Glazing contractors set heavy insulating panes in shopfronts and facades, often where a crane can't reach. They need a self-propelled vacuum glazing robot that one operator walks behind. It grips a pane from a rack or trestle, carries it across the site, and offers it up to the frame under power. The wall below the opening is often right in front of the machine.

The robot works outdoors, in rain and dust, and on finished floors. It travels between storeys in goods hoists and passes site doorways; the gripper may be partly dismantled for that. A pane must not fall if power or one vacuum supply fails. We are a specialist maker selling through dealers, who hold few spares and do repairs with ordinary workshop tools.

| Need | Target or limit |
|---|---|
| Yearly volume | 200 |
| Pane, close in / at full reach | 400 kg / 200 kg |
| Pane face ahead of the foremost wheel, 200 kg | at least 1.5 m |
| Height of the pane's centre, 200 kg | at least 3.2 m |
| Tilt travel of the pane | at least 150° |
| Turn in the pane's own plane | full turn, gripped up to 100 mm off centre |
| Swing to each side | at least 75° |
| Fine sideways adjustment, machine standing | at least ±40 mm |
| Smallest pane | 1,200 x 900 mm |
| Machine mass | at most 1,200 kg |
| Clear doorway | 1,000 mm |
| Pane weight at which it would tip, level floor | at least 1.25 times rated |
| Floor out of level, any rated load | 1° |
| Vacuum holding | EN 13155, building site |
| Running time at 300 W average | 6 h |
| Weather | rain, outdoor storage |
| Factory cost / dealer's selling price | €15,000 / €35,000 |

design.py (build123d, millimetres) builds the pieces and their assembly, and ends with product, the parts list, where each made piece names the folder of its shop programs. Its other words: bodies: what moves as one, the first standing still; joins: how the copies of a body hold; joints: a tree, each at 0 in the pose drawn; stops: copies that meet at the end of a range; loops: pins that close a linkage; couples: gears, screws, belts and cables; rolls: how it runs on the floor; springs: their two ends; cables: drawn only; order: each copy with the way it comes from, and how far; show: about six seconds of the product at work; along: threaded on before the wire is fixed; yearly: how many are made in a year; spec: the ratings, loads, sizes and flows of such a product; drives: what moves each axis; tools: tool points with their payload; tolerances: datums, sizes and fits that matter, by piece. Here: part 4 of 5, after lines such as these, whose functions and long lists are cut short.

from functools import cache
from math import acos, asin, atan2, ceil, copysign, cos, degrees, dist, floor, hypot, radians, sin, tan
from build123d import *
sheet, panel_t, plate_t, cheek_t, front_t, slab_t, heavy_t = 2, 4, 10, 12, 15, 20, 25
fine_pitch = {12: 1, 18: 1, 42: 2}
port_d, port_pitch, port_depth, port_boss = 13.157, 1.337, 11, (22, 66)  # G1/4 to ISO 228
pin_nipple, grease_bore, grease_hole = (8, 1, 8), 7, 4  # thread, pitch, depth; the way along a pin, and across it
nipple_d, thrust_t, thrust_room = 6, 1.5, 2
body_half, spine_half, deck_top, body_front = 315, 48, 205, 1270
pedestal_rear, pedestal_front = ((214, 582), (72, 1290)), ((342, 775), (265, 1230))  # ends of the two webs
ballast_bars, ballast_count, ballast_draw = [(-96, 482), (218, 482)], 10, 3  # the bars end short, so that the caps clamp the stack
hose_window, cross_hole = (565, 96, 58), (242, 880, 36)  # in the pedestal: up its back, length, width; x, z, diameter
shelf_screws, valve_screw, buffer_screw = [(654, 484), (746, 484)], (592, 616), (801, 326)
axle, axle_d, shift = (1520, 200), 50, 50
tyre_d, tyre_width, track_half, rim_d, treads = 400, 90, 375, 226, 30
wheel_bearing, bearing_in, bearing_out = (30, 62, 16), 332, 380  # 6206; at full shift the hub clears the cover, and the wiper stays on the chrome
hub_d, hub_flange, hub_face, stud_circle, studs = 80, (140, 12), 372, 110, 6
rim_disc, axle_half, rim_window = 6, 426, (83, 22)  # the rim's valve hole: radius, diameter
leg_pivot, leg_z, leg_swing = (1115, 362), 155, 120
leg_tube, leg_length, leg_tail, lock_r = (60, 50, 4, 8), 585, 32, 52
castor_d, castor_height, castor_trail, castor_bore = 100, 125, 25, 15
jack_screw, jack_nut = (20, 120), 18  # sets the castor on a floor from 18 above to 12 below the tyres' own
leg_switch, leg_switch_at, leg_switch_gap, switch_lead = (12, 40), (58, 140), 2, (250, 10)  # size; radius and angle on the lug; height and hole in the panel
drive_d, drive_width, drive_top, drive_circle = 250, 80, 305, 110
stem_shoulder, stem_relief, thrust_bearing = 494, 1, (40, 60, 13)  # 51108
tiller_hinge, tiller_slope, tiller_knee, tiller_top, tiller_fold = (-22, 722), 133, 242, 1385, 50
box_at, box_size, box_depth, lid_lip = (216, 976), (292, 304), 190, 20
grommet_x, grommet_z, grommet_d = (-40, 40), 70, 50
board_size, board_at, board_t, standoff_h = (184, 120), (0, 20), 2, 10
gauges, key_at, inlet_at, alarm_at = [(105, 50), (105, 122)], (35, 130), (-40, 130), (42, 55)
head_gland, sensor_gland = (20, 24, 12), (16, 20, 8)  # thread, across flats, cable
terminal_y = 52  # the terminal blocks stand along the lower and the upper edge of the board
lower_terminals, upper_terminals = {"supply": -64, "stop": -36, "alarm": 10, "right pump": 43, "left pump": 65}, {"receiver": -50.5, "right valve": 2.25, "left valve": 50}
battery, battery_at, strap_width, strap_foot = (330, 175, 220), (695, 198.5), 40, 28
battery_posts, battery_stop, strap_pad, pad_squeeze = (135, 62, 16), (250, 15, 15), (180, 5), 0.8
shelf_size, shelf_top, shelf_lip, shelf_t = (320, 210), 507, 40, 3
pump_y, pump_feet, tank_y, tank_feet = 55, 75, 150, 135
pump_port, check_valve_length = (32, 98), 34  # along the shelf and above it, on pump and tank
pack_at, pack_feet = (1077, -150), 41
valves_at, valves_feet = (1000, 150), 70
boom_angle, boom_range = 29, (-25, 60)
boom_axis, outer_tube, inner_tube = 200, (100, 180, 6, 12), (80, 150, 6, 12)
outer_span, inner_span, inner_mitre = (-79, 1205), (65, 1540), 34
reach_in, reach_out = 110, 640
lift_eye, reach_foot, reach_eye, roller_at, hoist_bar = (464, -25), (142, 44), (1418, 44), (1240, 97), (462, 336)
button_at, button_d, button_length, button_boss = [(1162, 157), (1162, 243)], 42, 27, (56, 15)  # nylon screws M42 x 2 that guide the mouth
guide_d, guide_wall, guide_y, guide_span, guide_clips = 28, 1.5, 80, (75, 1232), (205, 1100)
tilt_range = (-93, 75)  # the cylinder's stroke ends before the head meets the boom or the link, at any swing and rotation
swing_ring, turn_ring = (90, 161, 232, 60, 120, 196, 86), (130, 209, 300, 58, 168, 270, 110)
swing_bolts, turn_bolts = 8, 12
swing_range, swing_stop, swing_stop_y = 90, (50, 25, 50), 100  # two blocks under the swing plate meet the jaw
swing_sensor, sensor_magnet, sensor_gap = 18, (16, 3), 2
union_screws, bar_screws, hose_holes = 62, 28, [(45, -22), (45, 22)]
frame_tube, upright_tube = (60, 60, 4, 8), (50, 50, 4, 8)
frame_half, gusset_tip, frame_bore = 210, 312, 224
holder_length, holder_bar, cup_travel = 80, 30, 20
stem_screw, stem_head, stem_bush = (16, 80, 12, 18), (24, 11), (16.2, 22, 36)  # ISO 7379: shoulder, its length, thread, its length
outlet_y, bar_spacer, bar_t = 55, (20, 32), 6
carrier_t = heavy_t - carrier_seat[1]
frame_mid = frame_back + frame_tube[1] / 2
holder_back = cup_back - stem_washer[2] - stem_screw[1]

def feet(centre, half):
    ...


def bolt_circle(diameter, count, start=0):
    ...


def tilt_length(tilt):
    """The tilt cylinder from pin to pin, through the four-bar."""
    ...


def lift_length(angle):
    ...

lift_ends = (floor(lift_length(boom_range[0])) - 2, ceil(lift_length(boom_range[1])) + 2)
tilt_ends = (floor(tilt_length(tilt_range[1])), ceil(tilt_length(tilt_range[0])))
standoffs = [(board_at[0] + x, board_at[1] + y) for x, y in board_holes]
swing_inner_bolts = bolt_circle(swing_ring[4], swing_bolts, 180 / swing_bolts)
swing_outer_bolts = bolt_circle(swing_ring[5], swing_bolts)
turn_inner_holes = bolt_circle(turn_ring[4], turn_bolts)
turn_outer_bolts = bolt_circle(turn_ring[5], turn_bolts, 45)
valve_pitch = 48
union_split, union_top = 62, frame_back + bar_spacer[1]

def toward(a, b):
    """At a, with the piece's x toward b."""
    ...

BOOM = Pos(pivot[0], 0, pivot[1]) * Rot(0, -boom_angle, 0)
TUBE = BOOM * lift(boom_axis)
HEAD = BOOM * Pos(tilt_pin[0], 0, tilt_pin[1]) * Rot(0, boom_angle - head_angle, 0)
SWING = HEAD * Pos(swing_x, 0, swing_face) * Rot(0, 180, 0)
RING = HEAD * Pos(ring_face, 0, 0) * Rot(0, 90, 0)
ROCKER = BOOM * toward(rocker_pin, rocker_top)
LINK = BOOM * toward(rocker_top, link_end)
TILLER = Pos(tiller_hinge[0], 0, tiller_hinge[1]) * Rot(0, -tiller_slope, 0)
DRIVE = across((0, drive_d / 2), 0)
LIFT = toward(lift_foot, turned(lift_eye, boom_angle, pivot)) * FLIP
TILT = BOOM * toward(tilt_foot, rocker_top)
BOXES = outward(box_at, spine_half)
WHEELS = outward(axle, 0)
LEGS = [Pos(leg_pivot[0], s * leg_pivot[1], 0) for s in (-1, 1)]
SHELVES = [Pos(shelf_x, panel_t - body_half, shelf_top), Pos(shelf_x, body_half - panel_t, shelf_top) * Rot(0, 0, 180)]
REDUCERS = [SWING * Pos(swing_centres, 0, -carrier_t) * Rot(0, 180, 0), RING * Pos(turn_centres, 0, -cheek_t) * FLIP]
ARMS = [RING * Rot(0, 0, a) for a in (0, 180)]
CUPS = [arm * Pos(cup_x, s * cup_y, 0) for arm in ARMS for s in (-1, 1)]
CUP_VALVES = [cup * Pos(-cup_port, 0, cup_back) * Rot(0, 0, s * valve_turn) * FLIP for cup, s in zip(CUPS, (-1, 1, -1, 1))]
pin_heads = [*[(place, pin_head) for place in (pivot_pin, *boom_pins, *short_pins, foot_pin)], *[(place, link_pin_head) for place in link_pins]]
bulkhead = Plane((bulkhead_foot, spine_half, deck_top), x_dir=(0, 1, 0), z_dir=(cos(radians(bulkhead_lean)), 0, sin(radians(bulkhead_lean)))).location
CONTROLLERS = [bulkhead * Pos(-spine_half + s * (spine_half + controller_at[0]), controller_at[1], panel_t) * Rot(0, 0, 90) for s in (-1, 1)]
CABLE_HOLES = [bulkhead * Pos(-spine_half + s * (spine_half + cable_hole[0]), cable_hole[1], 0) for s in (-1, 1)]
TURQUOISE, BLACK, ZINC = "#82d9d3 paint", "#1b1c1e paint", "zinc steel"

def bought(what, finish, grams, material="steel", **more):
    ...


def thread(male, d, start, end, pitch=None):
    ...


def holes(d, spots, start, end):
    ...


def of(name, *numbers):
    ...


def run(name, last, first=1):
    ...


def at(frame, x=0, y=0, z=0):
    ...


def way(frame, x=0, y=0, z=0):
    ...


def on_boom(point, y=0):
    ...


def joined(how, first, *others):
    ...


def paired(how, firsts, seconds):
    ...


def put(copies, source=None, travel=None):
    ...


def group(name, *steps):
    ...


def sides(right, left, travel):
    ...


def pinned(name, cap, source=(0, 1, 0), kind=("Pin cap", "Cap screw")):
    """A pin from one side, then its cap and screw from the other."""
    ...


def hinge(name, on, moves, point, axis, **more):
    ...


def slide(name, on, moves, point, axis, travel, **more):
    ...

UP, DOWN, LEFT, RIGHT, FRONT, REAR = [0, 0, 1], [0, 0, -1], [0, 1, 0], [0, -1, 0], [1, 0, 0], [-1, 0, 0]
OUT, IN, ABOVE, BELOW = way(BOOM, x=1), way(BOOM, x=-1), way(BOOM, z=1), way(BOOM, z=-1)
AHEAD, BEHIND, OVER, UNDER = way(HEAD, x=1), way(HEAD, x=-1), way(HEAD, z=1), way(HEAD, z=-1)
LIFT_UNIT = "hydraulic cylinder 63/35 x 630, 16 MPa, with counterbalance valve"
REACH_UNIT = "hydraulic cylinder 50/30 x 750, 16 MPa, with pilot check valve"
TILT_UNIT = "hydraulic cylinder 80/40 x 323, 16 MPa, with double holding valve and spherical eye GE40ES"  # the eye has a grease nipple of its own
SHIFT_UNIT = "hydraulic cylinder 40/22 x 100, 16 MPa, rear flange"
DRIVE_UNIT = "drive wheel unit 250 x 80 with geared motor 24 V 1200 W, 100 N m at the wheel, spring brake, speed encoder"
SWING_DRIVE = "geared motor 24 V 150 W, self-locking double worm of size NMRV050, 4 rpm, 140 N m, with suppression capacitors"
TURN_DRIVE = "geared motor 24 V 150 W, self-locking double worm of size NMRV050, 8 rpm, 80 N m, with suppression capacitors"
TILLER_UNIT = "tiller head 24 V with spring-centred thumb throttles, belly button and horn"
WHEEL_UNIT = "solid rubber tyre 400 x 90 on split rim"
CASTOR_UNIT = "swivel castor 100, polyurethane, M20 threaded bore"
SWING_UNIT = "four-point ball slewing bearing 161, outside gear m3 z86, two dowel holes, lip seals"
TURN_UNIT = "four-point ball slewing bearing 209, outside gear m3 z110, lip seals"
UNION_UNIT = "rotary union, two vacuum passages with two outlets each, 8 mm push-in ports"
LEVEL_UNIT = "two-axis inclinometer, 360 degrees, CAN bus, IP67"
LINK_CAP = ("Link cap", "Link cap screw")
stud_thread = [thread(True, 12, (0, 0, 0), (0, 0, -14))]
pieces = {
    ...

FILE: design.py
    **{name: {"bought": size, "finish": ZINC} for name, size in {
        "Hood screw": "ISO7380 M6x12", "Cover screw": "ISO7380 M6x10", "Shelf screw, thread lock": "ISO7380 M6x12", "Panel screw": "ISO7380 M6x12", "Pad screw": "ISO7380 M6x12",
        "Small cap screw": "ISO7380 M6x12", "Cap screw": "ISO7380 M10x20", "Deck screw": "ISO7380 M8x16", "Box screw": "ISO7380 M8x12", "Lid screw": "ISO7380 M4x8",
        "Unit screw": "ISO7380 M4x10", "Sensor screw": "ISO7380 M4x10", "Controller screw": "ISO7380 M4x8", "Board screw": "ISO7380 M3x6", "Rotor screw": "ISO7380 M4x12", "Arm screw": "ISO4762 M10x35", "Flange screw": "ISO4762 M8x30",
        "Drive screw": "ISO4762 M10x30", "Hinge bolt": "ISO4762 M16x90", "Tiller pin": "ISO2338 12x60", "Terminal screw": "ISO7380 M8x12", "Head bolt": "ISO4762 M8x70",
        "Reducer screw": "ISO4762 M8x90", "Union screw": "ISO4762 M6x16", "Frame screw": "ISO4762 M12x30", "Bar screw": "ISO4762 M12x70", "Wheel bolt": "ISO4017 M10x20",
        "Deck bolt": "ISO4017 M10x35", "Race bolt": "ISO4017 M10x35", "Swing bolt": "ISO4017 M10x40", "Castor bolt": "ISO4026 M20x120", "Castor nut": "ISO4032 M20", "Link cap screw": "ISO10642 M5x12", "Rod nut": "ISO7040 M16",
        "Hinge nut": "ISO7040 M16", "Axle nut": "ISO7040 M20", "Head nut": "ISO7040 M8", "Earth nut": "ISO7040 M5", "Panel nut": "ISO4035 M12",
        "Axle washer": "ISO7089 M20", "Swing dowel": "ISO2338 8x30", "Standoff": "STANDOFF M3x10", "Unit standoff": "STANDOFF M4x6", "Earth stud": "STUD M5x12",
        "Hood nut": "CLINCH M6", "Shelf nut": "CLINCH M6", "Lid nut": "CLINCH M4"}.items()},
    "Pad insert": {"bought": "INSERT M6x6", "finish": "brass"},
    "Cable sleeve": bought("rubber strain relief grommet for a 16 mm hole and 8 mm cable", "black rubber", 5, "rubber"),
    "Jaw screw": bought("button head screw ISO 7380 M12 x 30, 10.9", ZINC, 33, threads=[thread(True, 12, (0, 0, 0), (0, 0, -30))]),
    "Weld nut": bought("weld nut DIN 929 M12", TURQUOISE, 14, threads=holes(12, [(0, 0)], 0, 10)),
    "Disc springs": bought("three disc springs DIN 2093 A 31.5, in parallel, 11 kN as set", "blackened steel", 24),
    "Lift barrel": bought(LIFT_UNIT, "#a9abb0 paint", 9500),
    "Lift rod": bought(LIFT_UNIT, "chrome", 7800),
    "Lift valve": bought(LIFT_UNIT, ZINC, 1500),
    "Telescope barrel": bought(REACH_UNIT, BLACK, 9500),
    "Telescope rod": bought(REACH_UNIT, "chrome", 7200),
    "Telescope valve": bought(REACH_UNIT, ZINC, 1500),
    "Tilt barrel": bought(TILT_UNIT, "#b9bbc0 paint", 8500),
    "Tilt rod": bought(TILT_UNIT, "chrome", 6500),
    "Tilt valve": bought(TILT_UNIT, ZINC, 1500),
    "Shift barrel": bought(SHIFT_UNIT, BLACK, 2200),
    "Shift rod": bought(SHIFT_UNIT, "chrome", 1000, threads=[thread(True, 16, (heavy_t - 2, 0, 0), (heavy_t + 22, 0, 0))]),
    "Tyre": bought(WHEEL_UNIT, "#2e3033 rubber", 7500, "rubber"),
    "Rim": bought(WHEEL_UNIT, "#6f808c paint", 3500),
    "Wheel bearing inner": bought("ball bearing 6206-2RS", "steel", 80),
    "Wheel bearing outer": bought("ball bearing 6206-2RS", "steel", 120),
    "Castor fork": bought(CASTOR_UNIT, "blackened steel", 550, threads=holes(jack_screw[0], [(0, 0)], 0, castor_bore)),
    "Castor wheel": bought(CASTOR_UNIT, "#e88a3c plastic", 300, "polyurethane"),
    "Grease nipple": bought("grease nipple DIN 71412 A, M6", ZINC, 3, threads=[thread(True, nipple_d, (0, 0, 0), (0, 0, -5))]),
    "Pin nipple": bought("flush grease nipple DIN 3405 A, M8 x 1", ZINC, 3, threads=[thread(True, pin_nipple[0], (0, 0, 0), (0, 0, -6), pin_nipple[1])]),
    "Axle wiper": bought("nitrile rubber wiper 50 x 58 x 7", "black rubber", 9, "rubber"),
    "Load cell": bought("ring load cell 10 kN, 62 x 42 x 15, IP67, with axial lead and 4 to 20 mA output", "stainless steel", 190),
    "Lock pin": bought("ball lock pin 12 x 100", ZINC, 130),
    "Thrust race": bought("thrust ball bearing 51108", "steel", 75),
    "Thrust seat": bought("thrust ball bearing 51108", "steel", 45),
    "Lower stem seal": bought("nitrile rubber shaft seal DIN 3760 AS 50 x 65 x 8", "black rubber", 17, "rubber"),
    "Upper stem seal": bought("nitrile rubber shaft seal DIN 3760 AS 40 x 52 x 7", "black rubber", 10, "rubber"),
    "Leg switch": bought("inductive proximity switch M12 x 1, 24 V, 4 mm range, normally open, IP67", "nickel", 25, "brass",
                         threads=[thread(True, leg_switch[0], (0, 0, leg_switch[1]), (0, 0, 0), fine_pitch[leg_switch[0]])]),
    "Switch nut": bought("lock nut M12 x 1", "nickel", 4, "brass", threads=[thread(False, leg_switch[0], (0, 0, 0), (0, 0, 4), fine_pitch[leg_switch[0]])]),
    "Dog screw": bought("set screw with dog point ISO 4028 M12 x 25", "blackened steel", 16, threads=[thread(True, 12, (0, 0, 19), (0, 0, 0))]),
    "Drive motor": bought(DRIVE_UNIT, BLACK, 27000, threads=[thread(False, 10, (x, drive_top - drive_d / 2, z), (x, drive_top - drive_d / 2 - 18, z)) for x, z in bolt_circle(drive_circle, 4, 45)]),
    "Drive wheel": bought(DRIVE_UNIT, "#222224 rubber", 7000, "polyurethane"),
    "Motor terminals": bought(DRIVE_UNIT, "#e2622a plastic", 150, "PA6"),
    "Tiller head": bought(TILLER_UNIT, "#222326 plastic", 1700, "PA6-GF30"),
    "Belly button": bought(TILLER_UNIT, "#a8323e plastic", 60, "PA6"),
    "Throttle": bought(TILLER_UNIT, "#eba32f plastic", 30, "PA6"),
    "Battery": bought("sealed lead-acid battery 12 V 100 Ah, M8 terminals", "#34363a plastic", 30000, "ABS",
                      threads=holes(8, feet((0, -battery_posts[1]), battery_posts[0]), battery[2] + battery_posts[2], battery[2])),
    "Fuse block": bought("battery terminal fuse block, 200 A and 25 A, with insulating cover", "#a5231f plastic", 150, "PA6"),
    "Battery buffer": bought("rubber buffer 25 x 25, M6", "black rubber", 25, "rubber", threads=holes(6, [(0, 0)], 0, -10)),
    "Power pack": bought("hydraulic power pack 24 V 2000 W, 16 MPa, 5 litre tank, with start relay and relief valve", "#55585c paint", 19000, threads=holes(10, [(0, -pack_feet), (0, pack_feet)], 0, 20)),
    "Valve block": bought("solenoid valve block, four 4/3 sections, 24 V 30 W coils with hand overrides, proportional flow valve", "aluminium", 10500, "aluminium", threads=holes(10, feet((0, 0), valves_feet), 0, 20)),
    "Charger": bought("battery charger 24 V 15 A, earthed, with mains fuse and drive-inhibit contact", "aluminium", 1900, "aluminium"),
    "Vacuum pump": bought("diaphragm vacuum pump 24 V 45 W, 35 l/min, -85 kPa, with suppression capacitors", "#44474c paint", 1600, "aluminium"),
    "Vacuum tank": bought("vacuum reserve tank 1.4 litre, G1/4 inlet", "#3a5f9a paint", 1300,
                          threads=[thread(False, port_d, (pump_port[0], 0, pump_port[1]), (pump_port[0], 0, pump_port[1] - port_depth), port_pitch)]),
    "Check valve": bought("non-return valve G1/4 for 8 mm tube", "nickel", 35, "brass", threads=[thread(True, port_d, (0, 0, 0), (0, 0, -8), port_pitch)]),
    "Vacuum valve": bought("vacuum control unit 24 V 5 W: filter with water trap, latching 3/2 valve with position contact, pump switch on the tank's side, warning switch on the cups' side",
                           "aluminium", 400, "aluminium", threads=holes(6, [(0, 0)], 0, -10)),
    "Vacuum alarm": bought("siren with red flashing lamp, 24 V, 100 dB, with its own standby cell, M12 stud", "#d8322a plastic", 110, "PC", threads=stud_thread),
    "Main contactor": bought("contactor 24 V 200 A with coil diode and fused outlets of 150, 30 and 15 A", "black plastic", 700, "PA6"),
    "Traction controller": bought("traction controller 24 V, 80 A for an hour, 200 A peak, with brake output and inputs for charger inhibit, travel enable and full speed", "aluminium", 1100, "aluminium"),
    "Valve amplifier": bought("programmable valve amplifier 24 V, twelve outputs, two load cell and two switch inputs, CAN bus", "aluminium", 450, "aluminium"),
    "Motor driver": bought("driver for two DC motors, 24 V, 8 A each and 20 A for 2 s, with ramps, CAN bus", "aluminium", 520, "aluminium"),
    "Radio receiver": bought("radio remote receiver 24 V with start relay, three relay outputs, one latching relay output and CAN bus", "#e2a52b plastic", 500, "ABS"),
    "Remote control": bought("radio remote handset, 18 buttons and a stop button", "#e2a52b plastic", 320, "ABS"),
    "Head junction": bought("junction box IP67 with one hybrid socket and four keyed plugs", "black plastic", 130, "PA6"),
    **{f"{where} inclinometer": bought(LEVEL_UNIT, "black plastic", 60, "PA6") for where in ("Head", "Boom", "Chassis")},
    "Swing sensor": bought("absolute magnetic angle sensor M18 x 1, CAN bus, IP67", "nickel", 110, "brass", threads=[thread(True, swing_sensor, (0, 0, 0), (0, 0, -carrier_t), fine_pitch[swing_sensor])]),
    "Sensor magnet": bought("neodymium disc magnet 16 x 3, magnetised across", "nickel", 4.5),
    "Remote magnet": {"bought": "MAGNET 40x8", "finish": "nickel"},
    **{name: bought(f"cable gland M{d} x 1.5, IP68, with sealing washer", "black plastic", grams, "PA6", threads=[thread(True, d, (0, 0, 0), (0, 0, -9), 1.5)])
       for name, d, grams in (("Head gland", head_gland[0], 11), ("Sensor gland", sensor_gland[0], 7))},
    **{name: bought(f"gland lock nut M{d} x 1.5", "black plastic", 1, "PA6", threads=[thread(False, d, (0, 0, 0), (0, 0, 5), 1.5)])
       for name, d in (("Head gland nut", head_gland[0]), ("Sensor gland nut", sensor_gland[0]))},
    "Panel grommet": bought("rubber grommet for a 10 mm hole", "black rubber", 1, "rubber"),
    "Grommet": bought("rubber grommet for a 50 mm hole", "black rubber", 8, "rubber"),
    "Bulkhead grommet": bought("rubber grommet for a 76 mm hole", "black rubber", 14, "rubber"),
    "Window grommet": bought("rubber edge trim for 10 mm plate, 260 long", "black rubber", 15, "rubber"),
    "Cross grommet": bought("long rubber grommet for a 36 mm hole", "black rubber", 8, "rubber"),
    "Stop button": bought("emergency stop mushroom button, 22 mm, 2 NC, 24 V 5 A", "#d8322a plastic", 70, "PA6", threads=[thread(True, 22, (0, 0, 0), (0, 0, -14), 1.5)]),
    "Main switch": bought("battery isolator switch 24 V 200 A", "black plastic", 200, "PA6", threads=[thread(True, 22, (0, 0, 0), (0, 0, 13), 1.5)]),
    "Ring nut": bought("panel ring nut M22 x 1.5", "black plastic", 4, "PA6", threads=[thread(False, 22, (0, 0, 0), (0, 0, 8), 1.5)]),
    "Aerial": bought("stub aerial 433 MHz, M12 stud", "black rubber", 45, "PA6", threads=stud_thread),
    "Vacuum gauge": bought("vacuum gauge 63, 0 to -100 kPa, M12 back stud", "stainless steel", 140, threads=stud_thread),
    "Key switch": bought("key switch, two poles, 24 V 5 A, M12", "black plastic", 35, "zinc", threads=stud_thread),
    "Charging inlet": bought("panel plug M12, S-coded, with earth and cap", "nickel", 30, "brass", threads=stud_thread),
    "Swing race": bought(SWING_UNIT, "steel", 5000, threads=holes(10, swing_inner_bolts, 0, 48)),
    "Swing gear": bought(SWING_UNIT, "blackened steel", 10000, threads=holes(10, swing_outer_bolts, swing_ring[3], swing_ring[3] - 25)),
    "Rotation race": bought(TURN_UNIT, "steel", 7400, threads=holes(10, turn_inner_holes, 0, 48)),
    "Rotation gear": bought(TURN_UNIT, "blackened steel", 14000, threads=holes(12, turn_outer_bolts, turn_ring[3], turn_ring[3] - 25)),
    "Swing reducer": bought(SWING_DRIVE, "#c4c8cc paint", 3900, "aluminium"),
    "Swing motor": bought(SWING_DRIVE, BLACK, 2100),
    "Swing hollow shaft": bought(SWING_DRIVE, "steel", 500),
    "Rotation reducer": bought(TURN_DRIVE, "#c4c8cc paint", 3900, "aluminium"),
    "Rotation motor": bought(TURN_DRIVE, BLACK, 2100),
    "Rotation hollow shaft": bought(TURN_DRIVE, "steel", 500),
    "Parallel key": bought("parallel key DIN 6885 A 8 x 7 x 56", "steel", 24),
    "Union body": bought(UNION_UNIT, "aluminium", 200, "aluminium"),
    "Union rotor": bought(UNION_UNIT, "aluminium", 220, "aluminium", threads=holes(4, bolt_circle(bar_screws, 4), union_top, union_top - 10)),
    "Tube fitting": bought("push-in fitting G1/4 for 8 mm tube", "nickel", 20, "brass", threads=[thread(True, port_d, (0, 0, 0), (0, 0, -8), port_pitch)]),
    "Cup valve": bought("elbow shut-off valve G1/4 for 8 mm tube, with filter", "#d9622e plastic", 55, "brass", threads=[thread(True, port_d, (0, 0, 0), (0, 0, -9), port_pitch)]),
    "Star knob": bought("star knob screw 40, M12 with dog point", "black plastic", 55, threads=[thread(True, 12, (0, 0, 20), (0, 0, 0))]),
    "Shoulder screw": bought("shoulder screw ISO 7379 16 x 80, M12, 12.9, zinc flake coated", ZINC, 175,
                             threads=[thread(True, stem_screw[2], (0, 0, -stem_screw[1]), (0, 0, -stem_screw[1] - stem_screw[3]))]),
    "Stem washer": bought("washer ISO 7092 M12, 300 HV", ZINC, 3),
    "Arm plug": bought("tube plug 60 x 60", "black plastic", 22, "HDPE"),
    "Upright plug": bought("tube plug 50 x 50", "black plastic", 16, "HDPE"),
}
pieces["Front axle"]["threads"] = [thread(True, 20, (0, 0, s * (bearing_out + wheel_bearing[2])), (0, 0, s * axle_half)) for s in (-1, 1)]
pieces["Adjusting pad"]["threads"] = [thread(True, button_d, (0, 0, 0), (0, 0, button_length), fine_pitch[button_d])]


def capped(*numbers):
    return of("Pin cap", *numbers) + of("Cap screw", *numbers)


def small_capped(*numbers):
    return of("Small cap", *numbers) + of("Small cap screw", *numbers)


def wheel_body(k):
    return [f"Wheel hub-{k}", f"Rim-{k}", f"Tyre-{k}", *of("Wheel bearing outer", 2 * k - 1, 2 * k), *run("Wheel bolt", studs * k, studs * (k - 1) + 1)]


def leg_body(k):
    return [f"{name}-{k}" for name in ("Leg tube", "Castor socket", "Castor fork", "Castor wheel", "Castor bolt", "Castor nut", "Short boss")] + of("Pin bush", 5 + 2 * k, 6 + 2 * k)


bodies = {
    "chassis": ["Deck-1"],
    "front axle": ["Front axle-1", "Axle arm-1", "Arm screw-1", "Shift rod-1", "Rod nut-1", *run("Wheel bearing inner", 4), *run("Bearing spacer", 2), *run("Axle washer", 2), *run("Axle nut", 2)],
    "right wheel": wheel_body(1), "left wheel": wheel_body(2),
    "right stabiliser": leg_body(1), "left stabiliser": leg_body(2), "right lock": ["Lock pin-1"], "left lock": ["Lock pin-2"],
    "steering": ["Steering stem-1", "Steering flange-1", "Thrust race-1", "Drive motor-1", "Motor terminals-1", *run("Drive screw", 4), "Tiller boss-1", *run("Dog screw", 2),
                 *run("Tiller ear", 2), "Hinge bolt-1", "Hinge nut-1", "Disc springs-1", *run("Friction washer", 2)],
    "drive wheel": ["Drive wheel-1"],
    "tiller": ["Tiller tube-1", "Tiller hub-1", "Tiller pin-1", "Cable sleeve-1", "Head bolt-1", "Head nut-1", "Tiller head-1", "Belly button-1", *run("Throttle", 2)],
    "outer boom": ["Outer boom-1", "Boom end-1", *run("Heel plate", 2), *run("Lift lug", 2), "Hoist bar-1", *run("Collar plate", 2), "Collar bridge-1", *run("Hose guide", 2), *run("Guide clip", 4), *run("Guide ferrule", 4),
                   *run("Pad boss", 4), *run("Adjusting pad", 4), "Front pad-1", "Front shim-1", *run("Pad screw", 2), *run("Pad insert", 2), "Telescope barrel-1", "Telescope valve-1",
                   "Pivot pin-1", *run("Boom pin", 3), *capped(1, 2, 3, 4), *run("Pin keeper", 4), *run("Pin nipple", 3), "Boom inclinometer-1", *of("Sensor screw", 5, 6)],
    "roller": ["Boom roller-1", *of("Pin bush", 5, 6)],
    "lift barrel": ["Lift barrel-1", "Lift valve-1"], "lift rod": ["Lift rod-1"],
    "inner boom": ["Inner boom-1", "Nose end-1", *run("Side pad", 2), *run("Rear pad", 2), *run("Pad shim", 4), *run("Nose packer", 2), *run("Nose plate", 2), "Nose web-1", "Telescope rod-1",
                   *of("Boom pin", 4, 5, 6), "Short pin-1", *capped(5, 6, 7, 8), *run("Pin keeper", 8, 5), *run("Pin nipple", 6, 4)],
    "tilt barrel": ["Tilt barrel-1", "Tilt valve-1"], "tilt rod": ["Tilt rod-1"],
    "rocker": [*run("Rocker plate", 2), "Long boss-1", *of("Pin bush", 1, 2), "Link pin-1", "Pin keeper-13", "Pin nipple-8", "Link cap-1", "Link cap screw-1"],
    "link": [*run("Arched link", 2), "Link web-1", *run("Link bush", 4)],
    "head bracket": [*run("Head cheek", 2), "Long boss-2", *of("Pin bush", 3, 4, 11, 12), "Link pin-2", "Pin keeper-14", "Pin nipple-9", "Link cap-2", "Link cap screw-2", "Ring carrier-1", "Swing guard-1", "Pinion bush-1", "Head jaw-1", "Short boss-3",
                     *run("Jaw sleeve", 2), *run("Jaw screw", 4), "Swing race-1", *run("Swing bolt", swing_bolts), "Swing reducer-1", "Swing motor-1", *run("Reducer screw", 4),
                     "Swing sensor-1", "Head junction-1", "Head inclinometer-1", *run("Sensor screw", 4)],
    "swing pinion": ["Swing hollow shaft-1", "Pinion-1", "Parallel key-1", *small_capped(1)],
    "swing unit": ["Swing plate-1", "Swing gear-1", *run("Swing bolt", 2 * swing_bolts, swing_bolts + 1), "Short pin-2", *capped(9), "Thrust washer-1", "Ring plate-1", "Rotation guard-1", "Pinion guard-1", "Pinion bush-2",
                   "Rotation race-1", *run("Race bolt", 10), "Rotation reducer-1", "Rotation motor-1", *run("Reducer screw", 8, 5), "Union body-1", *run("Union screw", 2),
                   "Pin keeper-9", "Sensor magnet-1", *run("Swing dowel", 2), *run("Swing stop", 2)],
    "rotation pinion": ["Rotation hollow shaft-1", "Pinion-2", "Parallel key-2", *small_capped(2)],
    "cup frame": ["Frame plate-1", "Rotation gear-1", "Union rotor-1", "Union bar-1", *[copy for name, count in (
        ("Frame side", 2), ("Frame post", 2), ("Cross arm", 2), ("Frame screw", 10), ("Bar spacer", 2), ("Bar screw", 2), ("Rotor screw", 4), ("Port boss", 4), ("Tube fitting", 8), ("Arm sleeve", 2), ("Upright", 2),
        ("Cup sleeve", 4), ("Cup holder", 8), ("Stem bush", 8), ("Cup spring", 8), ("Weld nut", 8), ("Star knob", 8), ("Arm plug", 6), ("Upright plug", 4))
        for copy in run(name, count)]],
    **{f"cup {k}": [f"Cup plate-{k}", f"Suction cup-{k}", f"Cup valve-{k}", *of("Shoulder screw", 2 * k - 1, 2 * k), *of("Stem washer", 2 * k - 1, 2 * k)] for k in range(1, 5)},
}

# All welds are MAG fillet or butt welds, made before powder coating; those under the ballast are dressed flush.
# Every screw that has no locking nut, those of the battery terminals and the castors apart, goes in with medium thread lock.
# Bronze bushes, the steering's apart, are reamed once they are pressed in. Each pin keeper is welded with a dummy pin in the bore, and takes its plate's colour;
# the king pin's keeper follows the milling of the seat.
joins = [
    *joined("weld", "Deck-1", *run("Side rail", 2), *run("Rear rail", 2), *run("Spine plate", 2), *run("Rear bulkhead", 2), "Front bulkhead-1", *run("Side panel", 2), *of("Leg lug", 2, 4), *run("Battery stop", 2)),
    *[j for spine_plate in run("Spine plate", 2) for j in joined("weld", spine_plate, "Pedestal back-1", "Pedestal front-1", "Tail end-1", "Tail top-1", "Tail bottom-1", "Pivot boss-1", *run("Ballast bar", 2), "Front bulkhead-1")],
    *joined("weld", "Steering tube-1", "Tail top-1", "Tail bottom-1"), ["Steering stop-1", "Tail bottom-1", "weld"], ["Pedestal back-1", "Window grommet-1", "snap"],
    *joined("weld", "Front bulkhead-1", *run("Side rail", 2), *run("Side panel", 2), *run("Axle horn", 2)),
    *paired("weld", run("Side rail", 2), run("Rear rail", 2)), *paired("weld", run("Side rail", 2), of("Leg lug", 1, 3)),
    *paired("weld", run("Rear bulkhead", 2), run("Spine plate", 2)), *paired("weld", run("Rear bulkhead", 2), run("Side panel", 2)),
    *paired("weld", run("Axle horn", 2), run("Axle housing", 2)), *paired("weld", run("Stop peg", 4) * 2, of("Leg lug", 1, 1, 3, 3, 2, 2, 4, 4)),
    *joined("press", "Pivot boss-1", *run("Pivot bush", 2)), *[j for name in ("Axle bush", "Axle wiper") for j in paired("press", of("Axle housing", 1, 1, 2, 2), run(name, 4))],
    *paired("weld", ["Heel plate-2", "Lift lug-2", "Heel plate-2", "Collar plate-2", *["Nose plate-2"] * 3, "Nose packer-2", "Swing plate-1", *of("Leg lug", 2, 4),
                     "Spine plate-2", "Rocker plate-2", "Head cheek-2"], run("Pin keeper", len(pin_heads))),
    *joined("weld", "Hood top-1", *run("Hood bevel", 2), "Hood end-1"), *paired("weld", run("Hood bevel", 2), run("Hood skirt", 2)),
    *paired("weld", run("Leg tube", 2), run("Castor socket", 2)), *paired("weld", [*run("Leg tube", 2), "Head jaw-1"], run("Short boss", 3)),
    *paired("press", [*of("Long boss", 1, 1, 2, 2), *of("Boom roller", 1, 1), *of("Short boss", 1, 1, 2, 2, 3, 3)], run("Pin bush", 12)),
    *paired("press", of("Wheel hub", 1, 1, 2, 2), run("Wheel bearing outer", 4)),
    *joined("press", "Steering tube-1", "Lower steering bush-1", "Upper steering bush-1", "Lower stem seal-1", "Upper stem seal-1"),
    ["Steering stem-1", "Steering flange-1", "weld"], *joined("weld", "Tiller boss-1", *run("Tiller ear", 2)), ["Tiller tube-1", "Tiller hub-1", "weld"], ["Tiller hub-1", "Tiller pin-1", "press"],
    ["Tiller tube-1", "Cable sleeve-1", "snap"],
    *joined("press", "Right box-1", *run("Standoff", len(standoffs))), *joined("glue", "Box lid-1", *run("Data plate", 2)), *paired("snap", ["Right box-1"] * 2 + ["Left box-1"] * 2, run("Grommet", 4)),
    *paired("snap", run("Rear bulkhead", 2), run("Bulkhead grommet", 2)), *paired("snap", run("Spine plate", 2), run("Cross grommet", 2)),
    *paired("press", ["Right box-1"] * 2 + ["Left box-1"] * 4, run("Unit standoff", 6)), *paired("glue", of("Battery strap", 1, 1, 1, 2, 2, 2), run("Strap pad", 6)),
    *paired("press", of("Side panel", 1, 1, 2, 2), run("Hood nut", 4)), *paired("press", of("Pump shelf", *[1] * 4, *[2] * 4, 1, 1, 2, 2), run("Shelf nut", 12)),
    *paired("press", ["Right box-1"] * 4 + ["Left box-1"] * 4, run("Lid nut", 8)), ["Left box-1", "Earth stud-1", "press"], *paired("glue", run("Box lid", 2), run("Lid gasket", 2)),
    *paired("snap", run("Side panel", 2), run("Panel grommet", 2)), ["Left box-1", "Remote magnet-1", "magnet"], ["Remote control-1", "Remote magnet-1", "glue"],
    *joined("press", "Front pad-1", *run("Pad insert", 2)),  # set in hot
    *joined("weld", "Outer boom-1", "Boom end-1", *run("Heel plate", 2), *run("Lift lug", 2), *run("Collar plate", 2), "Collar bridge-1", *run("Guide clip", 4)),
    *joined("weld", "Hoist bar-1", *run("Lift lug", 2)), *joined("weld", "Collar bridge-1", *run("Collar plate", 2)), *paired("weld", of("Hose guide", 1, 1, 2, 2), run("Guide clip", 4)),
    *paired("glue", run("Hose guide", 2) * 2, run("Guide ferrule", 4)), *joined("weld", "Outer boom-1", *run("Pad boss", 4)), *joined("press", "Inner boom-1", *run("Side pad", 2), *run("Rear pad", 2)),
    *joined("weld", "Inner boom-1", "Nose end-1", *run("Nose packer", 2)), *paired("weld", run("Nose packer", 2), run("Nose plate", 2)), *joined("weld", "Nose web-1", *run("Nose plate", 2)),
    *joined("weld", "Long boss-1", *run("Rocker plate", 2)), *joined("weld", "Link web-1", *run("Arched link", 2)), *paired("press", of("Arched link", 1, 2, 1, 2), run("Link bush", 4)),
    *joined("weld", "Long boss-2", *run("Head cheek", 2)), *joined("weld", "Ring carrier-1", *run("Head cheek", 2), "Swing guard-1"), *joined("weld", "Head jaw-1", *run("Jaw sleeve", 2)),
    *joined("weld", "Ring plate-1", "Swing plate-1", "Rotation guard-1", "Pinion guard-1"), *paired("press", ["Ring carrier-1", "Ring plate-1"], run("Pinion bush", 2)),
    *joined("weld", "Swing plate-1", *run("Swing stop", 2)), *joined("press", "Swing plate-1", *run("Swing dowel", 2)), ["Short pin-2", "Sensor magnet-1", "glue"],
    *paired("weld", of("Frame post", 1, 1, 2, 2), run("Port boss", 4)), *paired("weld", of("Arm sleeve", 1, 1, 2, 2) + run("Cup sleeve", 4), run("Weld nut", 8)),
    *joined("weld", "Frame plate-1", *run("Frame side", 2), *run("Frame post", 2), *run("Cross arm", 2)),

    *paired("weld", of("Frame side", 1, 1, 2, 2), of("Frame post", 1, 2, 1, 2)), *paired("weld", run("Frame post", 2), run("Cross arm", 2)),
    *paired("weld", run("Arm sleeve", 2), run("Upright", 2)), *paired("weld", of("Cup sleeve", 1, 1, 2, 2, 3, 3, 4, 4), run("Cup holder", 8)),
    *paired("press", run("Cup holder", 8), run("Stem bush", 8)), *paired("overmould", run("Suction cup", 4), run("Cup plate", 4)),
    *paired("press", [*of("Frame side", 1, 1, 2, 2), *run("Cross arm", 2)], run("Arm plug", 6)), *paired("press", of("Upright", 1, 1, 2, 2), run("Upright plug", 4)),
]

axle_point = (axle[0], 0, axle[1])
joints = [
    slide("side shift", "chassis", "front axle", axle_point, LEFT, (-shift, shift)),
    hinge("right wheel", "front axle", "right wheel", at(WHEELS[0], z=track_half), LEFT),
    hinge("left wheel", "front axle", "left wheel", at(WHEELS[1], z=track_half), LEFT),
    *[slide(f"{hand} lock", "chassis", f"{hand} lock", at(leg, -lock_r, 0, deck_top), UP, (0, 115), loose=True) for hand, leg in zip(("right", "left"), LEGS)],
    # A switch on each lug reports its leg right out; the boom's height and the swing are limited until both do.
    *[hinge(f"{hand} stabiliser", "chassis", f"{hand} stabiliser", at(leg, z=leg_z), axis, range=[0, leg_swing]) for hand, leg, axis in zip(("right", "left"), LEGS, (UP, DOWN))],
    hinge("steering", "chassis", "steering", (0, 0, stem_shoulder), UP, range=[-90, 90], holds_by="hand"),
    hinge("travel", "steering", "drive wheel", at(DRIVE), LEFT),
    hinge("tiller", "steering", "tiller", at(TILLER), RIGHT, range=[0, tiller_fold], holds_by=["Friction washer-1", "Tiller hub-1"]),
    hinge("lift", "chassis", "outer boom", at(BOOM), RIGHT, range=[a - boom_angle for a in boom_range]),
    hinge("lift cylinder foot", "chassis", "lift barrel", at(LIFT), RIGHT),
    slide("lift cylinder", "lift barrel", "lift rod", at(LIFT), way(LIFT, x=1), [v - lift_length(boom_angle) for v in lift_ends]),
    slide("telescope", "outer boom", "inner boom", at(TUBE, outer_span[1]), OUT, (-reach_in, reach_out)),
    hinge("boom roller", "outer boom", "roller", on_boom(roller_at), RIGHT),
    hinge("tilt", "inner boom", "head bracket", at(HEAD), RIGHT, range=list(tilt_range)),
    hinge("rocker", "inner boom", "rocker", at(ROCKER), RIGHT),
    hinge("link", "rocker", "link", at(LINK), RIGHT),
    hinge("tilt cylinder foot", "inner boom", "tilt barrel", at(TILT), RIGHT),
    slide("tilt cylinder", "tilt barrel", "tilt rod", at(TILT), way(TILT, x=1), [v - tilt_length(0) for v in tilt_ends]),
    hinge("swing", "head bracket", "swing unit", at(SWING, z=30), OVER, range=[-swing_range, swing_range]),
    hinge("swing pinion", "head bracket", "swing pinion", at(REDUCERS[0]), OVER),
    hinge("rotation", "swing unit", "cup frame", at(RING, z=30), AHEAD, range=[-180, 180]),
    hinge("rotation pinion", "swing unit", "rotation pinion", at(REDUCERS[1]), AHEAD),
    # Each cup gives on its two stems, against 70 to 150 N, and so settles on a pane that is up to a degree askew.
    *[slide(f"cup {k}", "cup frame", f"cup {k}", at(cup, z=holder_back + stem_bush[2] / 2), BEHIND, (0, cup_travel)) for k, cup in enumerate(CUPS, 1)],
]


def cup_holder_steps(k):
    both = lambda name: of(name, 2 * k - 1, 2 * k)
    return [group(f"holder {k}", put(f"Cup sleeve-{k}"), *[put(block, way(CUPS[k - 1], x=s), 20) for block, s in zip(both("Cup holder"), (-1, 1))],
                  put(f"Weld nut-{4 + k}", BEHIND, 20), put(both("Stem bush"), BEHIND, 45)),
            put(f"@holder {k}", way(CUPS[k - 1], y=1 if k % 2 == 0 else -1), 130),
            group(f"suction {k}", put(f"Cup plate-{k}"), {"put": [f"Suction cup-{k}"], "in_place": "poured"}, put(f"Cup valve-{k}", BEHIND, 20)),  # the silicone is pressed on in its mould
            put(both("Shoulder screw"), BEHIND, 110), put(both("Cup spring"), AHEAD, 75), put(both("Stem washer"), AHEAD, 30), put(f"@suction {k}", AHEAD, 60), put(f"Star knob-{4 + k}", BEHIND, 35)]


def wheel_steps(k, side, inward):
    inner, outer = ([f"Wheel bearing inner-{n}", f"Wheel bearing outer-{n}"] for n in (2 * k - 1, 2 * k))
    return [group(f"hub {k}", put(f"Wheel hub-{k}"), put(inner, inward, 30), put(f"Bearing spacer-{k}", side, 70), put(outer, side, 30)), put(f"@hub {k}", side, 120),
            put(f"Axle washer-{k}", side, 40), put(f"Axle nut-{k}", side, 40), put([f"Rim-{k}", f"Tyre-{k}"], side, 120), put(run("Wheel bolt", studs * k, studs * (k - 1) + 1), side, 40)]


def leg_steps(k, side):
    return [group(f"stabiliser {k}", put(f"Leg tube-{k}"), put(f"Short boss-{k}", UP, 90), put(f"Castor socket-{k}", REAR, 30), put(f"Pin bush-{5 + 2 * k}", DOWN, 40),
                  put(f"Pin bush-{6 + 2 * k}", UP, 40), put(f"Castor bolt-{k}", DOWN, 130), put(f"Castor nut-{k}", UP, 40), put([f"Castor fork-{k}", f"Castor wheel-{k}"], UP, 40)),
            put(f"@stabiliser {k}", side, 160), *pinned(f"Short pin-{2 + k}", 9 + k, UP), put(f"Lock pin-{k}", UP, 120),
            put(f"Leg switch-{k}", UP, 45), put(f"Switch nut-{k}", UP, 15), put(f"Panel grommet-{k}", side, 20)]


def box_steps(k, side):
    return [put(f"Grommet-{n}", DOWN, 20) for n in (2 * k - 1, 2 * k)] + [put([*run("Box screw", 4 * k, 4 * k - 3), f"Cross grommet-{k}"], side, 220)]


def head_drive_steps(k, name):
    """The pinion goes through its bush from the ring's side, and the reducer is pushed onto it from the other."""
    forth, back = way(REDUCERS[k - 1], z=-1), way(REDUCERS[k - 1], z=1)
    return [put(f"@pinion {k}", forth, 130), put([f"{name} reducer-1", f"{name} motor-1", f"{name} hollow shaft-1"], back, 100),
            put([f"Small cap-{k}", *run("Reducer screw", 4 * k, 4 * k - 3)], back, 100), put(f"Small cap screw-{k}", back, 20)]


order = [
    # The chassis is welded, coated and bushed
    put("Spine plate-2"), put(["Pedestal back-1", "Pedestal front-1", "Tail end-1"], RIGHT, 30), put("Spine plate-1", RIGHT, 30),
    put("Tail top-1", REAR, 360), put("Tail bottom-1", DOWN, 30), put("Steering tube-1", UP, 230), put("Steering stop-1", DOWN, 30), put(["Pivot boss-1", *run("Ballast bar", 2)], RIGHT, 310),
    put("Deck-1", DOWN, 40), put(run("Side rail", 2), DOWN, 30), put(run("Rear rail", 2), DOWN, 80), put("Front bulkhead-1", FRONT, 30),
    *sides("Rear bulkhead-1", "Rear bulkhead-2", 300), put(of("Leg lug", 1, 3), DOWN, 30), put(of("Leg lug", 2, 4), UP, 30), put(run("Stop peg", 4), UP, 110),
    put(run("Battery stop", 2), UP, 330), put(run("Side panel", 2), UP, 60), put(run("Axle horn", 2), FRONT, 30), *sides("Axle housing-1", "Axle housing-2", 70),
    put(of("Pin keeper", 10, 11), UP, 20), put("Pin keeper-12", LEFT, 20), *sides("Pivot bush-1", "Pivot bush-2", 70),
    *[step for name in ("Axle bush", "Axle wiper") for step in sides(of(name, 2, 4), of(name, 1, 3), 40)], put("Grease nipple-1", FRONT, 80), put(of("Grease nipple", 2, 3), DOWN, 20),
    put("Window grommet-1", way(toward(*pedestal_rear), z=1), 30), put(run("Hood nut", 2), LEFT, 15), put(run("Hood nut", 4, 3), RIGHT, 15),
    # Front axle, side shift and wheels
    put(["Shift barrel-1", "Shift rod-1"], UP, 200), {"put": run("Flange screw", 4), "path": [[0, 240, 0], [0, 0, 200]]}, put("Axle arm-1", LEFT, 60), put("Front axle-1", LEFT, 720),
    put("Arm screw-1", FRONT, 50), put("Rod nut-1", LEFT, 40), put("Axle cover-1", UP, 220), put(run("Cover screw", 4), UP, 20), *wheel_steps(1, RIGHT, LEFT), *wheel_steps(2, LEFT, RIGHT),
    # Drive wheel, steering and tiller
    group("drive", put("Steering stem-1"), put("Steering flange-1", DOWN, 30), put(["Drive motor-1", "Drive wheel-1", "Motor terminals-1"], DOWN, 30), put(run("Drive screw", 4), UP, 40)),
    put("Load cell-1", DOWN, 160), put(["Thrust race-1", "Thrust seat-1"], DOWN, 145), put("Lower steering bush-1", DOWN, 50), put("Lower stem seal-1", DOWN, 20),
    put("Upper steering bush-1", UP, 45), put("Upper stem seal-1", UP, 20), {"put": ["Grease nipple-4"], "path": [[90, 0, 0], [0, 0, -90]]}, put("@drive", DOWN, 320),
    group("tiller base", put("Tiller boss-1"), put(run("Tiller ear", 2), UP, 20)), put("@tiller base", UP, 90), *sides("Dog screw-1", "Dog screw-2", 35),
    group("tiller", put("Tiller tube-1"), put("Tiller hub-1", way(TILLER, x=-1), 20), put("Cable sleeve-1", way(TILLER, z=-1), 20), put(["Tiller head-1", "Belly button-1", *run("Throttle", 2)], UP, 60),
          put("Head bolt-1", RIGHT, 80), put("Head nut-1", LEFT, 25)),
    put("@tiller", UP, 90), put(run("Friction washer", 2), FRONT, 70), put("Hinge bolt-1", RIGHT, 100), put("Disc springs-1", LEFT, 40), put("Hinge nut-1", LEFT, 40), put("Tiller pin-1", RIGHT, 75),
    # Ballast and stabilisers
    *[step for k in range(1, ballast_count + 1) for step in sides(f"Ballast plate-{k}", f"Ballast plate-{ballast_count + k}", 210)],
    *sides(of("Pin cap", 13, 15), of("Pin cap", 14, 16), 15), *sides(of("Cap screw", 13, 15), of("Cap screw", 14, 16), 30), *leg_steps(1, RIGHT), *leg_steps(2, LEFT),
    # Lift cylinder, supply, hydraulics and vacuum
    put("Chassis inclinometer-1", UP, 300), put(of("Sensor screw", 7, 8), UP, 300),
    put(["Lift barrel-1", "Lift rod-1", "Lift valve-1"], way(LIFT, x=1), 320), *pinned("Foot pin-1", 12), put("Pin nipple-7", LEFT, 15),
    put(["Traction controller-1", "Valve amplifier-1"], way(bulkhead, y=1), 260), put(run("Controller screw", 4), way(bulkhead, z=1), 900), put(run("Bulkhead grommet", 2), way(bulkhead, z=-1), 30),
    put(run("Battery buffer", 2), UP, 420), put(run("Battery", 2), UP, 560),
    *[group(f"strap {k}", put(f"Battery strap-{k}"), put(run("Strap pad", 3 * k, 3 * k - 2), DOWN, 230)) for k in (1, 2)], put("@strap 1", UP, 560), put("@strap 2", UP, 560), put(["Power pack-1", "Valve block-1", "Charger-1"], UP, 450),
    put("Fuse block-1", UP, 30), put([*run("Deck screw", 6), *run("Terminal screw", 4)], UP, 30), put(run("Deck bolt", 4), DOWN, 45),
    *[group(f"vacuum {k}", put(f"Pump shelf-{k}"), put(run("Shelf nut", 4 * k, 4 * k - 3), DOWN, 15), put(of("Shelf nut", 7 + 2 * k, 8 + 2 * k), (LEFT, RIGHT)[k - 1], 15),
            put([f"Vacuum pump-{k}", f"Vacuum tank-{k}"], UP, 30), put(run("Shelf screw, thread lock", 4 * k, 4 * k - 3), UP, 120), put(f"Check valve-{k}", UP, 20)) for k in (1, 2)],
    put("@vacuum 1", UP, 300), put("@vacuum 2", UP, 300), put(run("Vacuum valve", 2), UP, 160), *sides(run("Panel screw", 4), run("Panel screw", 8, 5), 25),
    # Control boxes
    group("right box", put("Right box-1"), put(of("Lid nut", 1, 2), DOWN, 15), put(of("Lid nut", 3, 4), UP, 15),
          put([*run("Standoff", len(standoffs)), *run("Unit standoff", 2)], LEFT, 20), put("Main contactor-1", RIGHT, 200), put(run("Unit screw", 2), RIGHT, 200), put("Relay board-1", RIGHT, 200),
          put(run("Board screw", len(standoffs)), RIGHT, 200), {"put": ["Main switch-1"], "path": [[32, 0, 0], [0, -110, 0]]}, put("Stop button-1", UP, 50), put("Ring nut-1", DOWN, 45), put("Ring nut-2", REAR, 35)),
    group("left box", put("Left box-1"), put(of("Lid nut", 5, 6), DOWN, 15), put(of("Lid nut", 7, 8), UP, 15),
          put([*run("Unit standoff", 6, 3), "Earth stud-1"], RIGHT, 20), put("Earth nut-1", LEFT, 200), put(["Radio receiver-1", "Motor driver-1"], LEFT, 200), put(run("Unit screw", 6, 3), LEFT, 200),
          put(["Aerial-1", "Head gland-1", "Sensor gland-1"], UP, 25), put(["Head gland nut-1", "Sensor gland nut-1"], DOWN, 15),
          put([*run("Vacuum gauge", 2), "Key switch-1", "Charging inlet-1", "Vacuum alarm-1"], REAR, 25), put("Panel nut-1", DOWN, 20), put(run("Panel nut", 6, 2), FRONT, 20)),
    put("@right box", RIGHT, 40), *box_steps(1, RIGHT), put("@left box", LEFT, 40), *box_steps(2, LEFT),
    *[group(f"lid {k}", put(f"Box lid-{k}"), put(f"Lid gasket-{k}", side, 30)) for k, side in ((1, LEFT), (2, RIGHT))],
    *sides("@lid 1", "@lid 2", 30), put(of("Lid screw", 1, 2, 5, 6), UP, 15), put(of("Lid screw", 3, 4, 7, 8), DOWN, 15), put(run("Data plate", 2), RIGHT, 10),
    group("handset", put("Remote control-1"), put("Remote magnet-1", FRONT, 10)), put("@handset", REAR, 20),
    # The two booms are slid together, then hoisted onto the pedestal
    group("inner boom", put("Inner boom-1"), put("Nose end-1", OUT, 110), *sides("Nose packer-1", "Nose packer-2", 20), *sides("Nose plate-1", "Nose plate-2", 20), put("Nose web-1", IN, 40), put(run("Pin keeper", 8, 5), LEFT, 20),
          *[put(name, side, 15) for k, (pad, side) in enumerate(zip([*run("Side pad", 2), *run("Rear pad", 2)], (RIGHT, LEFT, ABOVE, BELOW)), 1) for name in (f"Pad shim-{k}", pad)]),
    group("roller", put("Boom roller-1"), *sides("Pin bush-6", "Pin bush-5", 40)),
    group("front pad", put("Front pad-1"), put(run("Pad insert", 2), ABOVE, 15), put("Front shim-1", ABOVE, 15)),
    group("boom", put("Outer boom-1"), put("Boom end-1", IN, 20), put("Collar bridge-1", ABOVE, 20),
          *sides(["Heel plate-1", "Lift lug-1", "Collar plate-1"], ["Heel plate-2", "Lift lug-2", "Collar plate-2"], 20), put("Hoist bar-1", ABOVE, 70),
          *sides(of("Guide clip", 1, 2), of("Guide clip", 3, 4), 20), put(run("Hose guide", 2), OUT, 1060),
          *sides(of("Pad boss", 1, 2), of("Pad boss", 3, 4), 20), put(run("Pin keeper", 4), LEFT, 20), put(of("Guide ferrule", 1, 2), IN, 90), put(of("Guide ferrule", 3, 4), OUT, 90),
          put("@inner boom", OUT, 1300), *sides(of("Adjusting pad", 1, 2), of("Adjusting pad", 3, 4), 35),
          put("@front pad", OUT, 150), put(run("Pad screw", 2), ABOVE, 20), put("@roller", BELOW, 70), *pinned("Boom pin-3", 4),
          put(["Telescope barrel-1", "Telescope rod-1", "Telescope valve-1"], BELOW, 220), *pinned("Boom pin-2", 3), *pinned("Short pin-1", 8)),
    put("@boom", ABOVE, 260), *pinned("Pivot pin-1", 1), *pinned("Boom pin-1", 2), put("Boom inclinometer-1", LEFT, 50), put(of("Sensor screw", 5, 6), LEFT, 50),
    # Head
    *[group(f"pinion {k}", put(f"Pinion-{k}"), put(f"Parallel key-{k}", way(place, x=1), 15)) for k, place in enumerate(REDUCERS, 1)],
    group("swing unit", put("Ring plate-1"), put("Swing plate-1", BEHIND, 20), put(["Rotation guard-1", "Pinion guard-1"], AHEAD, 20),
          put(run("Swing stop", 2), UNDER, 20), put("Pin keeper-9", OVER, 20), put(run("Swing dowel", 2), UNDER, 40), put("Pinion bush-2", BEHIND, 30),
          put(["Rotation race-1", "Rotation gear-1"], AHEAD, 70), put(run("Race bolt", 10), BEHIND, 45),
          put(["Union body-1", "Union rotor-1"], AHEAD, 70), put(run("Union screw", 2), AHEAD, 110), put("Short pin-2", OVER, 110), put("Sensor magnet-1", OVER, 20),
          put(["Swing race-1", "Swing gear-1"], OVER, 30), put(run("Swing bolt", 2 * swing_bolts, swing_bolts + 1), UNDER, 110), *head_drive_steps(2, "Rotation")),
    group("jaw", put("Head jaw-1"), put("Short boss-3", OVER, 90), put(run("Jaw sleeve", 2), RIGHT, 70), put("Pin bush-11", UNDER, 40), put("Pin bush-12", OVER, 40)),
    # The swing ring's inner bolts and the jaw's screws are tightened last, once the king pin has found its bushes
    group("head", put("Long boss-2"), *sides("Head cheek-1", "Head cheek-2", 30), put("Ring carrier-1", AHEAD, 130), put("Swing guard-1", AHEAD, 50), put("Pin keeper-14", LEFT, 20), put("Pinion bush-1", OVER, 30),
          *sides("Pin bush-4", "Pin bush-3", 40), put("@swing unit", UNDER, 120), put(run("Swing bolt", swing_bolts), OVER, 50), *head_drive_steps(1, "Swing"),
          put("Thrust washer-1", UNDER, 100), put("@jaw", UNDER, 100), *sides(run("Jaw screw", 2), run("Jaw screw", 4, 3), 40), put("Pin cap-9", UNDER, 15), put("Cap screw-9", UNDER, 30),
          put(["Swing sensor-1", "Head junction-1", "Head inclinometer-1"], OVER, 90), put(run("Sensor screw", 4), OVER, 45)),
    put("@head", AHEAD, 120), *pinned("Boom pin-6", 7),
    # Tilt linkage
    group("rocker", put("Long boss-1"), *sides("Rocker plate-1", "Rocker plate-2", 30), put("Pin keeper-13", LEFT, 20), *sides("Pin bush-2", "Pin bush-1", 40)), put("@rocker", ABOVE, 300), *pinned("Boom pin-5", 6),
    group("link", put("Arched link-2"), put("Link web-1", RIGHT, 20), put("Arched link-1", RIGHT, 20), *sides(of("Link bush", 1, 3), of("Link bush", 2, 4), 30)), put("@link", ABOVE, 120),
    *pinned("Link pin-2", 2, kind=LINK_CAP), put(["Tilt barrel-1", "Tilt rod-1", "Tilt valve-1"], ABOVE, 120), *pinned("Boom pin-4", 5), *pinned("Link pin-1", 1, kind=LINK_CAP),
    put([*run("Pin nipple", 6), *of("Pin nipple", 8, 9)], LEFT, 15),
    # Cup frame
    group("frame", put("Frame plate-1"), put(run("Frame post", 2), AHEAD, 20), *sides("Frame side-1", "Frame side-2", 20), put(run("Cross arm", 2), AHEAD, 80),
          put(of("Port boss", 1, 2), UNDER, 75), put(of("Port boss", 3, 4), OVER, 75)),
    put("@frame", AHEAD, 80), put([*run("Frame screw", 10), *run("Bar spacer", 2)], AHEAD, 80), put("Union bar-1", AHEAD, 50), put([*run("Bar screw", 2), *run("Rotor screw", 4)], AHEAD, 90),
    put(of("Tube fitting", 2, 4, 5, 7), OVER, 20), put(of("Tube fitting", 1, 3, 6, 8), UNDER, 20),
    *[group(f"upright {k}", put(f"Arm sleeve-{k}"), put(f"Upright-{k}", AHEAD, 20), put(of("Weld nut", 2 * k - 1, 2 * k), RIGHT, 20)) for k in (1, 2)], put("@upright 1", UNDER, 170), put("@upright 2", OVER, 170), put(run("Star knob", 4), RIGHT, 35),
    *[step for k in range(1, 5) for step in cup_holder_steps(k)],
    put(of("Arm plug", 1, 3, 5), UNDER, 25), put(of("Arm plug", 2, 4, 6), OVER, 25), *sides(of("Upright plug", 2, 3), of("Upright plug", 1, 4), 25),
    # Hood
    group("hood", put("Hood top-1"), *sides("Hood bevel-1", "Hood bevel-2", 20), *sides("Hood skirt-1", "Hood skirt-2", 20), put("Hood end-1", FRONT, 40)),
    {"put": ["@hood"], "path": [[0, 0, 40], [420, 0, 0]]}, *sides(run("Hood screw", 2), run("Hood screw", 4, 3), 20),
]


# ---------------------------------------------------------------- Cables and hoses
def lay(d, finish, *runs):
    """A cable through rounded corners; each run is a body and the corners that it carries."""
    corners = [(body, Vector(*p)) for body, *points in runs for p in points]
    legs = [b - a for (_, a), (_, b) in zip(corners, corners[1:])]
    stops = [(*corners[0], legs[0])]
    for k, (back, on) in enumerate(zip(legs, legs[1:]), 1):
        body, p = corners[k]
        cut = min(8 * d * tan(radians(back.get_angle(on) / 2)), back.length / (1 if k == 1 else 2), on.length / (1 if k == len(legs) - 1 else 2))
        stops += [(body, p - back.normalized() * cut, back), (body, p + on.normalized() * cut, on)]
    stops.append((*corners[-1], legs[-1]))
    kept = [stop for stop, after in zip(stops, stops[1:]) if (after[1] - stop[1]).length > 2 or stop is stops[0]] + stops[-1:]
    kept = [stop for stop, before in zip(kept[1:], kept) if (stop[1] - before[1]).length > 2]
    return {"d": d, "finish": finish, "through": [[body, [round(v, 1) for v in p], [round(v, 3) for v in leg.normalized()]] for body, p, leg in stops[:1] + kept]}


def coil(spine_points, radius, turns, side, phase=0):
    """The corners of a coiled lead, four to a turn."""
    path, count = Spline(*map(tuple, spine_points)), 4 * turns
    spokes = [(path % (k / count)).cross(Vector(*side)).normalized().rotate(Axis((0, 0, 0), path % (k / count)), phase + 90 * k) for k in range(count + 1)]
    return [tuple(path @ (k / count) + spoke * radius * 2**0.5) for k, spoke in enumerate(spokes)]


def within(frame, *points):
    return [at(frame, *p) for p in points]


def terminal(name, x=0, lead=0):
    """On the relay board, lead in front of a terminal block's mouth."""
    place, s = (lower_terminals[name], -1) if name in lower_terminals else (upper_terminals[name], 1)
    return at(BOXES[0], board_at[0] + place + x, board_at[1] + s * (terminal_y + 4 + lead), standoff_h + board_t + 5)


def out_of_box(k, grommet_number, lane, hole_lane, depth=50):
    """Down through a grommet of box k, and forward through the rear bulkhead."""
    x, z = grommet_x[grommet_number] + lane[0], grommet_z + lane[1]
    return [*within(BOXES[k], (x, 30 - box_size[1] / 2, z), (x, -box_size[1] / 2 - 165 + hole_lane[1], z)), at(CABLE_HOLES[k], *hole_lane, -45), at(CABLE_HOLES[k], *hole_lane, depth)]


def post(k, front, x=0, y=0, z=0):
    return (battery_at[0] + (1 if front else -1) * battery_posts[0] + x, (2 * k - 1) * (battery_at[1] - battery_posts[1]) + y, deck_top + battery[2] + 9 + z)


def valve_port(section, side, rise=0):
    return (valves_at[0] + (section - 1.5) * valve_pitch, valves_at[1] + 16 * side, deck_top + 126 + rise)


def up_the_pedestal(y, z):
    return [(190 + z, y, 1100 + z), (30, y, 1150 + z)]


def along_guide(side, y, z, sweep):
    """Round the heel, and through a hose guide."""
    y, w = side * guide_y + y, boom_axis + z
    return within(BOOM, (-sweep, y, 70), (110 - sweep - 2 * z, y, w), (guide_span[1] + 45, y, w))


RED, DARK, GREY, PALE = "#a5231f rubber", "black rubber", "#6c6f73 rubber", "#e6e8ea plastic"
in_right, in_left = (lambda *points, box=box: within(box, *points) for box in BOXES)
on_controller, on_amplifier = (lambda *points, unit=unit: within(unit, *points) for unit in CONTROLLERS)
tank_line, pump_line, valve_line = (body_half - panel_t - y for y in (tank_y, pump_y, 16))
cross_x, cross_y = cross_hole[0] - box_at[0], cross_hole[1] - box_at[1]


def fixed(d, finish, *points):
    return lay(d, finish, ("chassis", *points))


def vacuum_lines(k, s):
    """One circuit: pump, non-return valve, tank, control unit with its gauge, boom, union, and two cups at opposite corners."""
    face, lane, under_stop = s * (body_half - panel_t - 32), 9 * k - 18, -84 - 10 * k
    under_nose = coil(within(BOOM, (1345, -106, 170), (1420, -106, 84), (1554, -106, -40), (1776, -106, -129), (1980, -106, -124), (2100, -106, -114)), 27, 14, LEFT, 180 * k)
    gauge, (x, z) = gauges[k], pump_port
    lines = [
        fixed(8, PALE, *within(SHELVES[k], (x, pump_y, z), (x, pump_y, z + 67), (x, tank_y, z + 67), (x, tank_y, z + check_valve_length))),
        fixed(8, PALE, (605, s * tank_line, shelf_top + 92), (605, s * tank_line, 630), (605, face, 630)),
        fixed(4, PALE, *in_left((132, *gauge), (112, *gauge), (112, 20, 100 + 8 * k), (80 - 10 * k, -80, 100)), *out_of_box(1, 1, (10 - 10 * k, 8), (-14, 20 - 8 * k), 70),
              (520, s * 260, 690), (525, s * valve_line, 630), (valve_screw[0] - 32, s * valve_line, 630)),
        lay(8, PALE, ("chassis", (575, face, 632), (575, s * 110, 632), (480, lane, 645), (290, lane, 735), *up_the_pedestal(lane, 10)),
            ("outer boom", *along_guide(-1, 0, 10 * k - 5, 150), *under_nose[:4]), ("inner boom", *under_nose[4:-8]), ("head bracket", *under_nose[-8:], at(HEAD, 330, -110, under_stop)),
            ("swing unit", at(HEAD, 425, -110, under_stop), *within(RING, (*hose_holes[k], -55), (*hose_holes[k], 38), (0.36 * hose_holes[k][0], 0.36 * hose_holes[k][1], 38))))]
    for arm, cup in zip(ARMS, (k, k + 2)):
        inner, outer = (frame_half - frame_tube[0] / 2 + e * (port_boss[1] / 2 + 20) for e in (-1, 1))
        turns = coil(within(arm, (320, 118 * s, 125), (405, 222 * s, 165), (488, 321 * s, 185)), 28, 7, way(RING, z=1), 90 + 90 * s)
        lines += [lay(8, PALE, ("cup frame", *within(arm, (22, 10 * s, 74 + 12 * k), (46, 21 * s, 74 + 12 * k), (inner - 32, outlet_y * s, frame_mid), (inner, outlet_y * s, frame_mid)))),
                  lay(8, PALE, ("cup frame", *within(arm, (outer, outlet_y * s, frame_mid), (outer + 34, outlet_y * s, frame_mid)), *turns[:-4]),
                      (f"cup {cup + 1}", *turns[-4:], *within(CUP_VALVES[cup], (-64, 0, 21), (-40, 0, 21))))]
    return lines
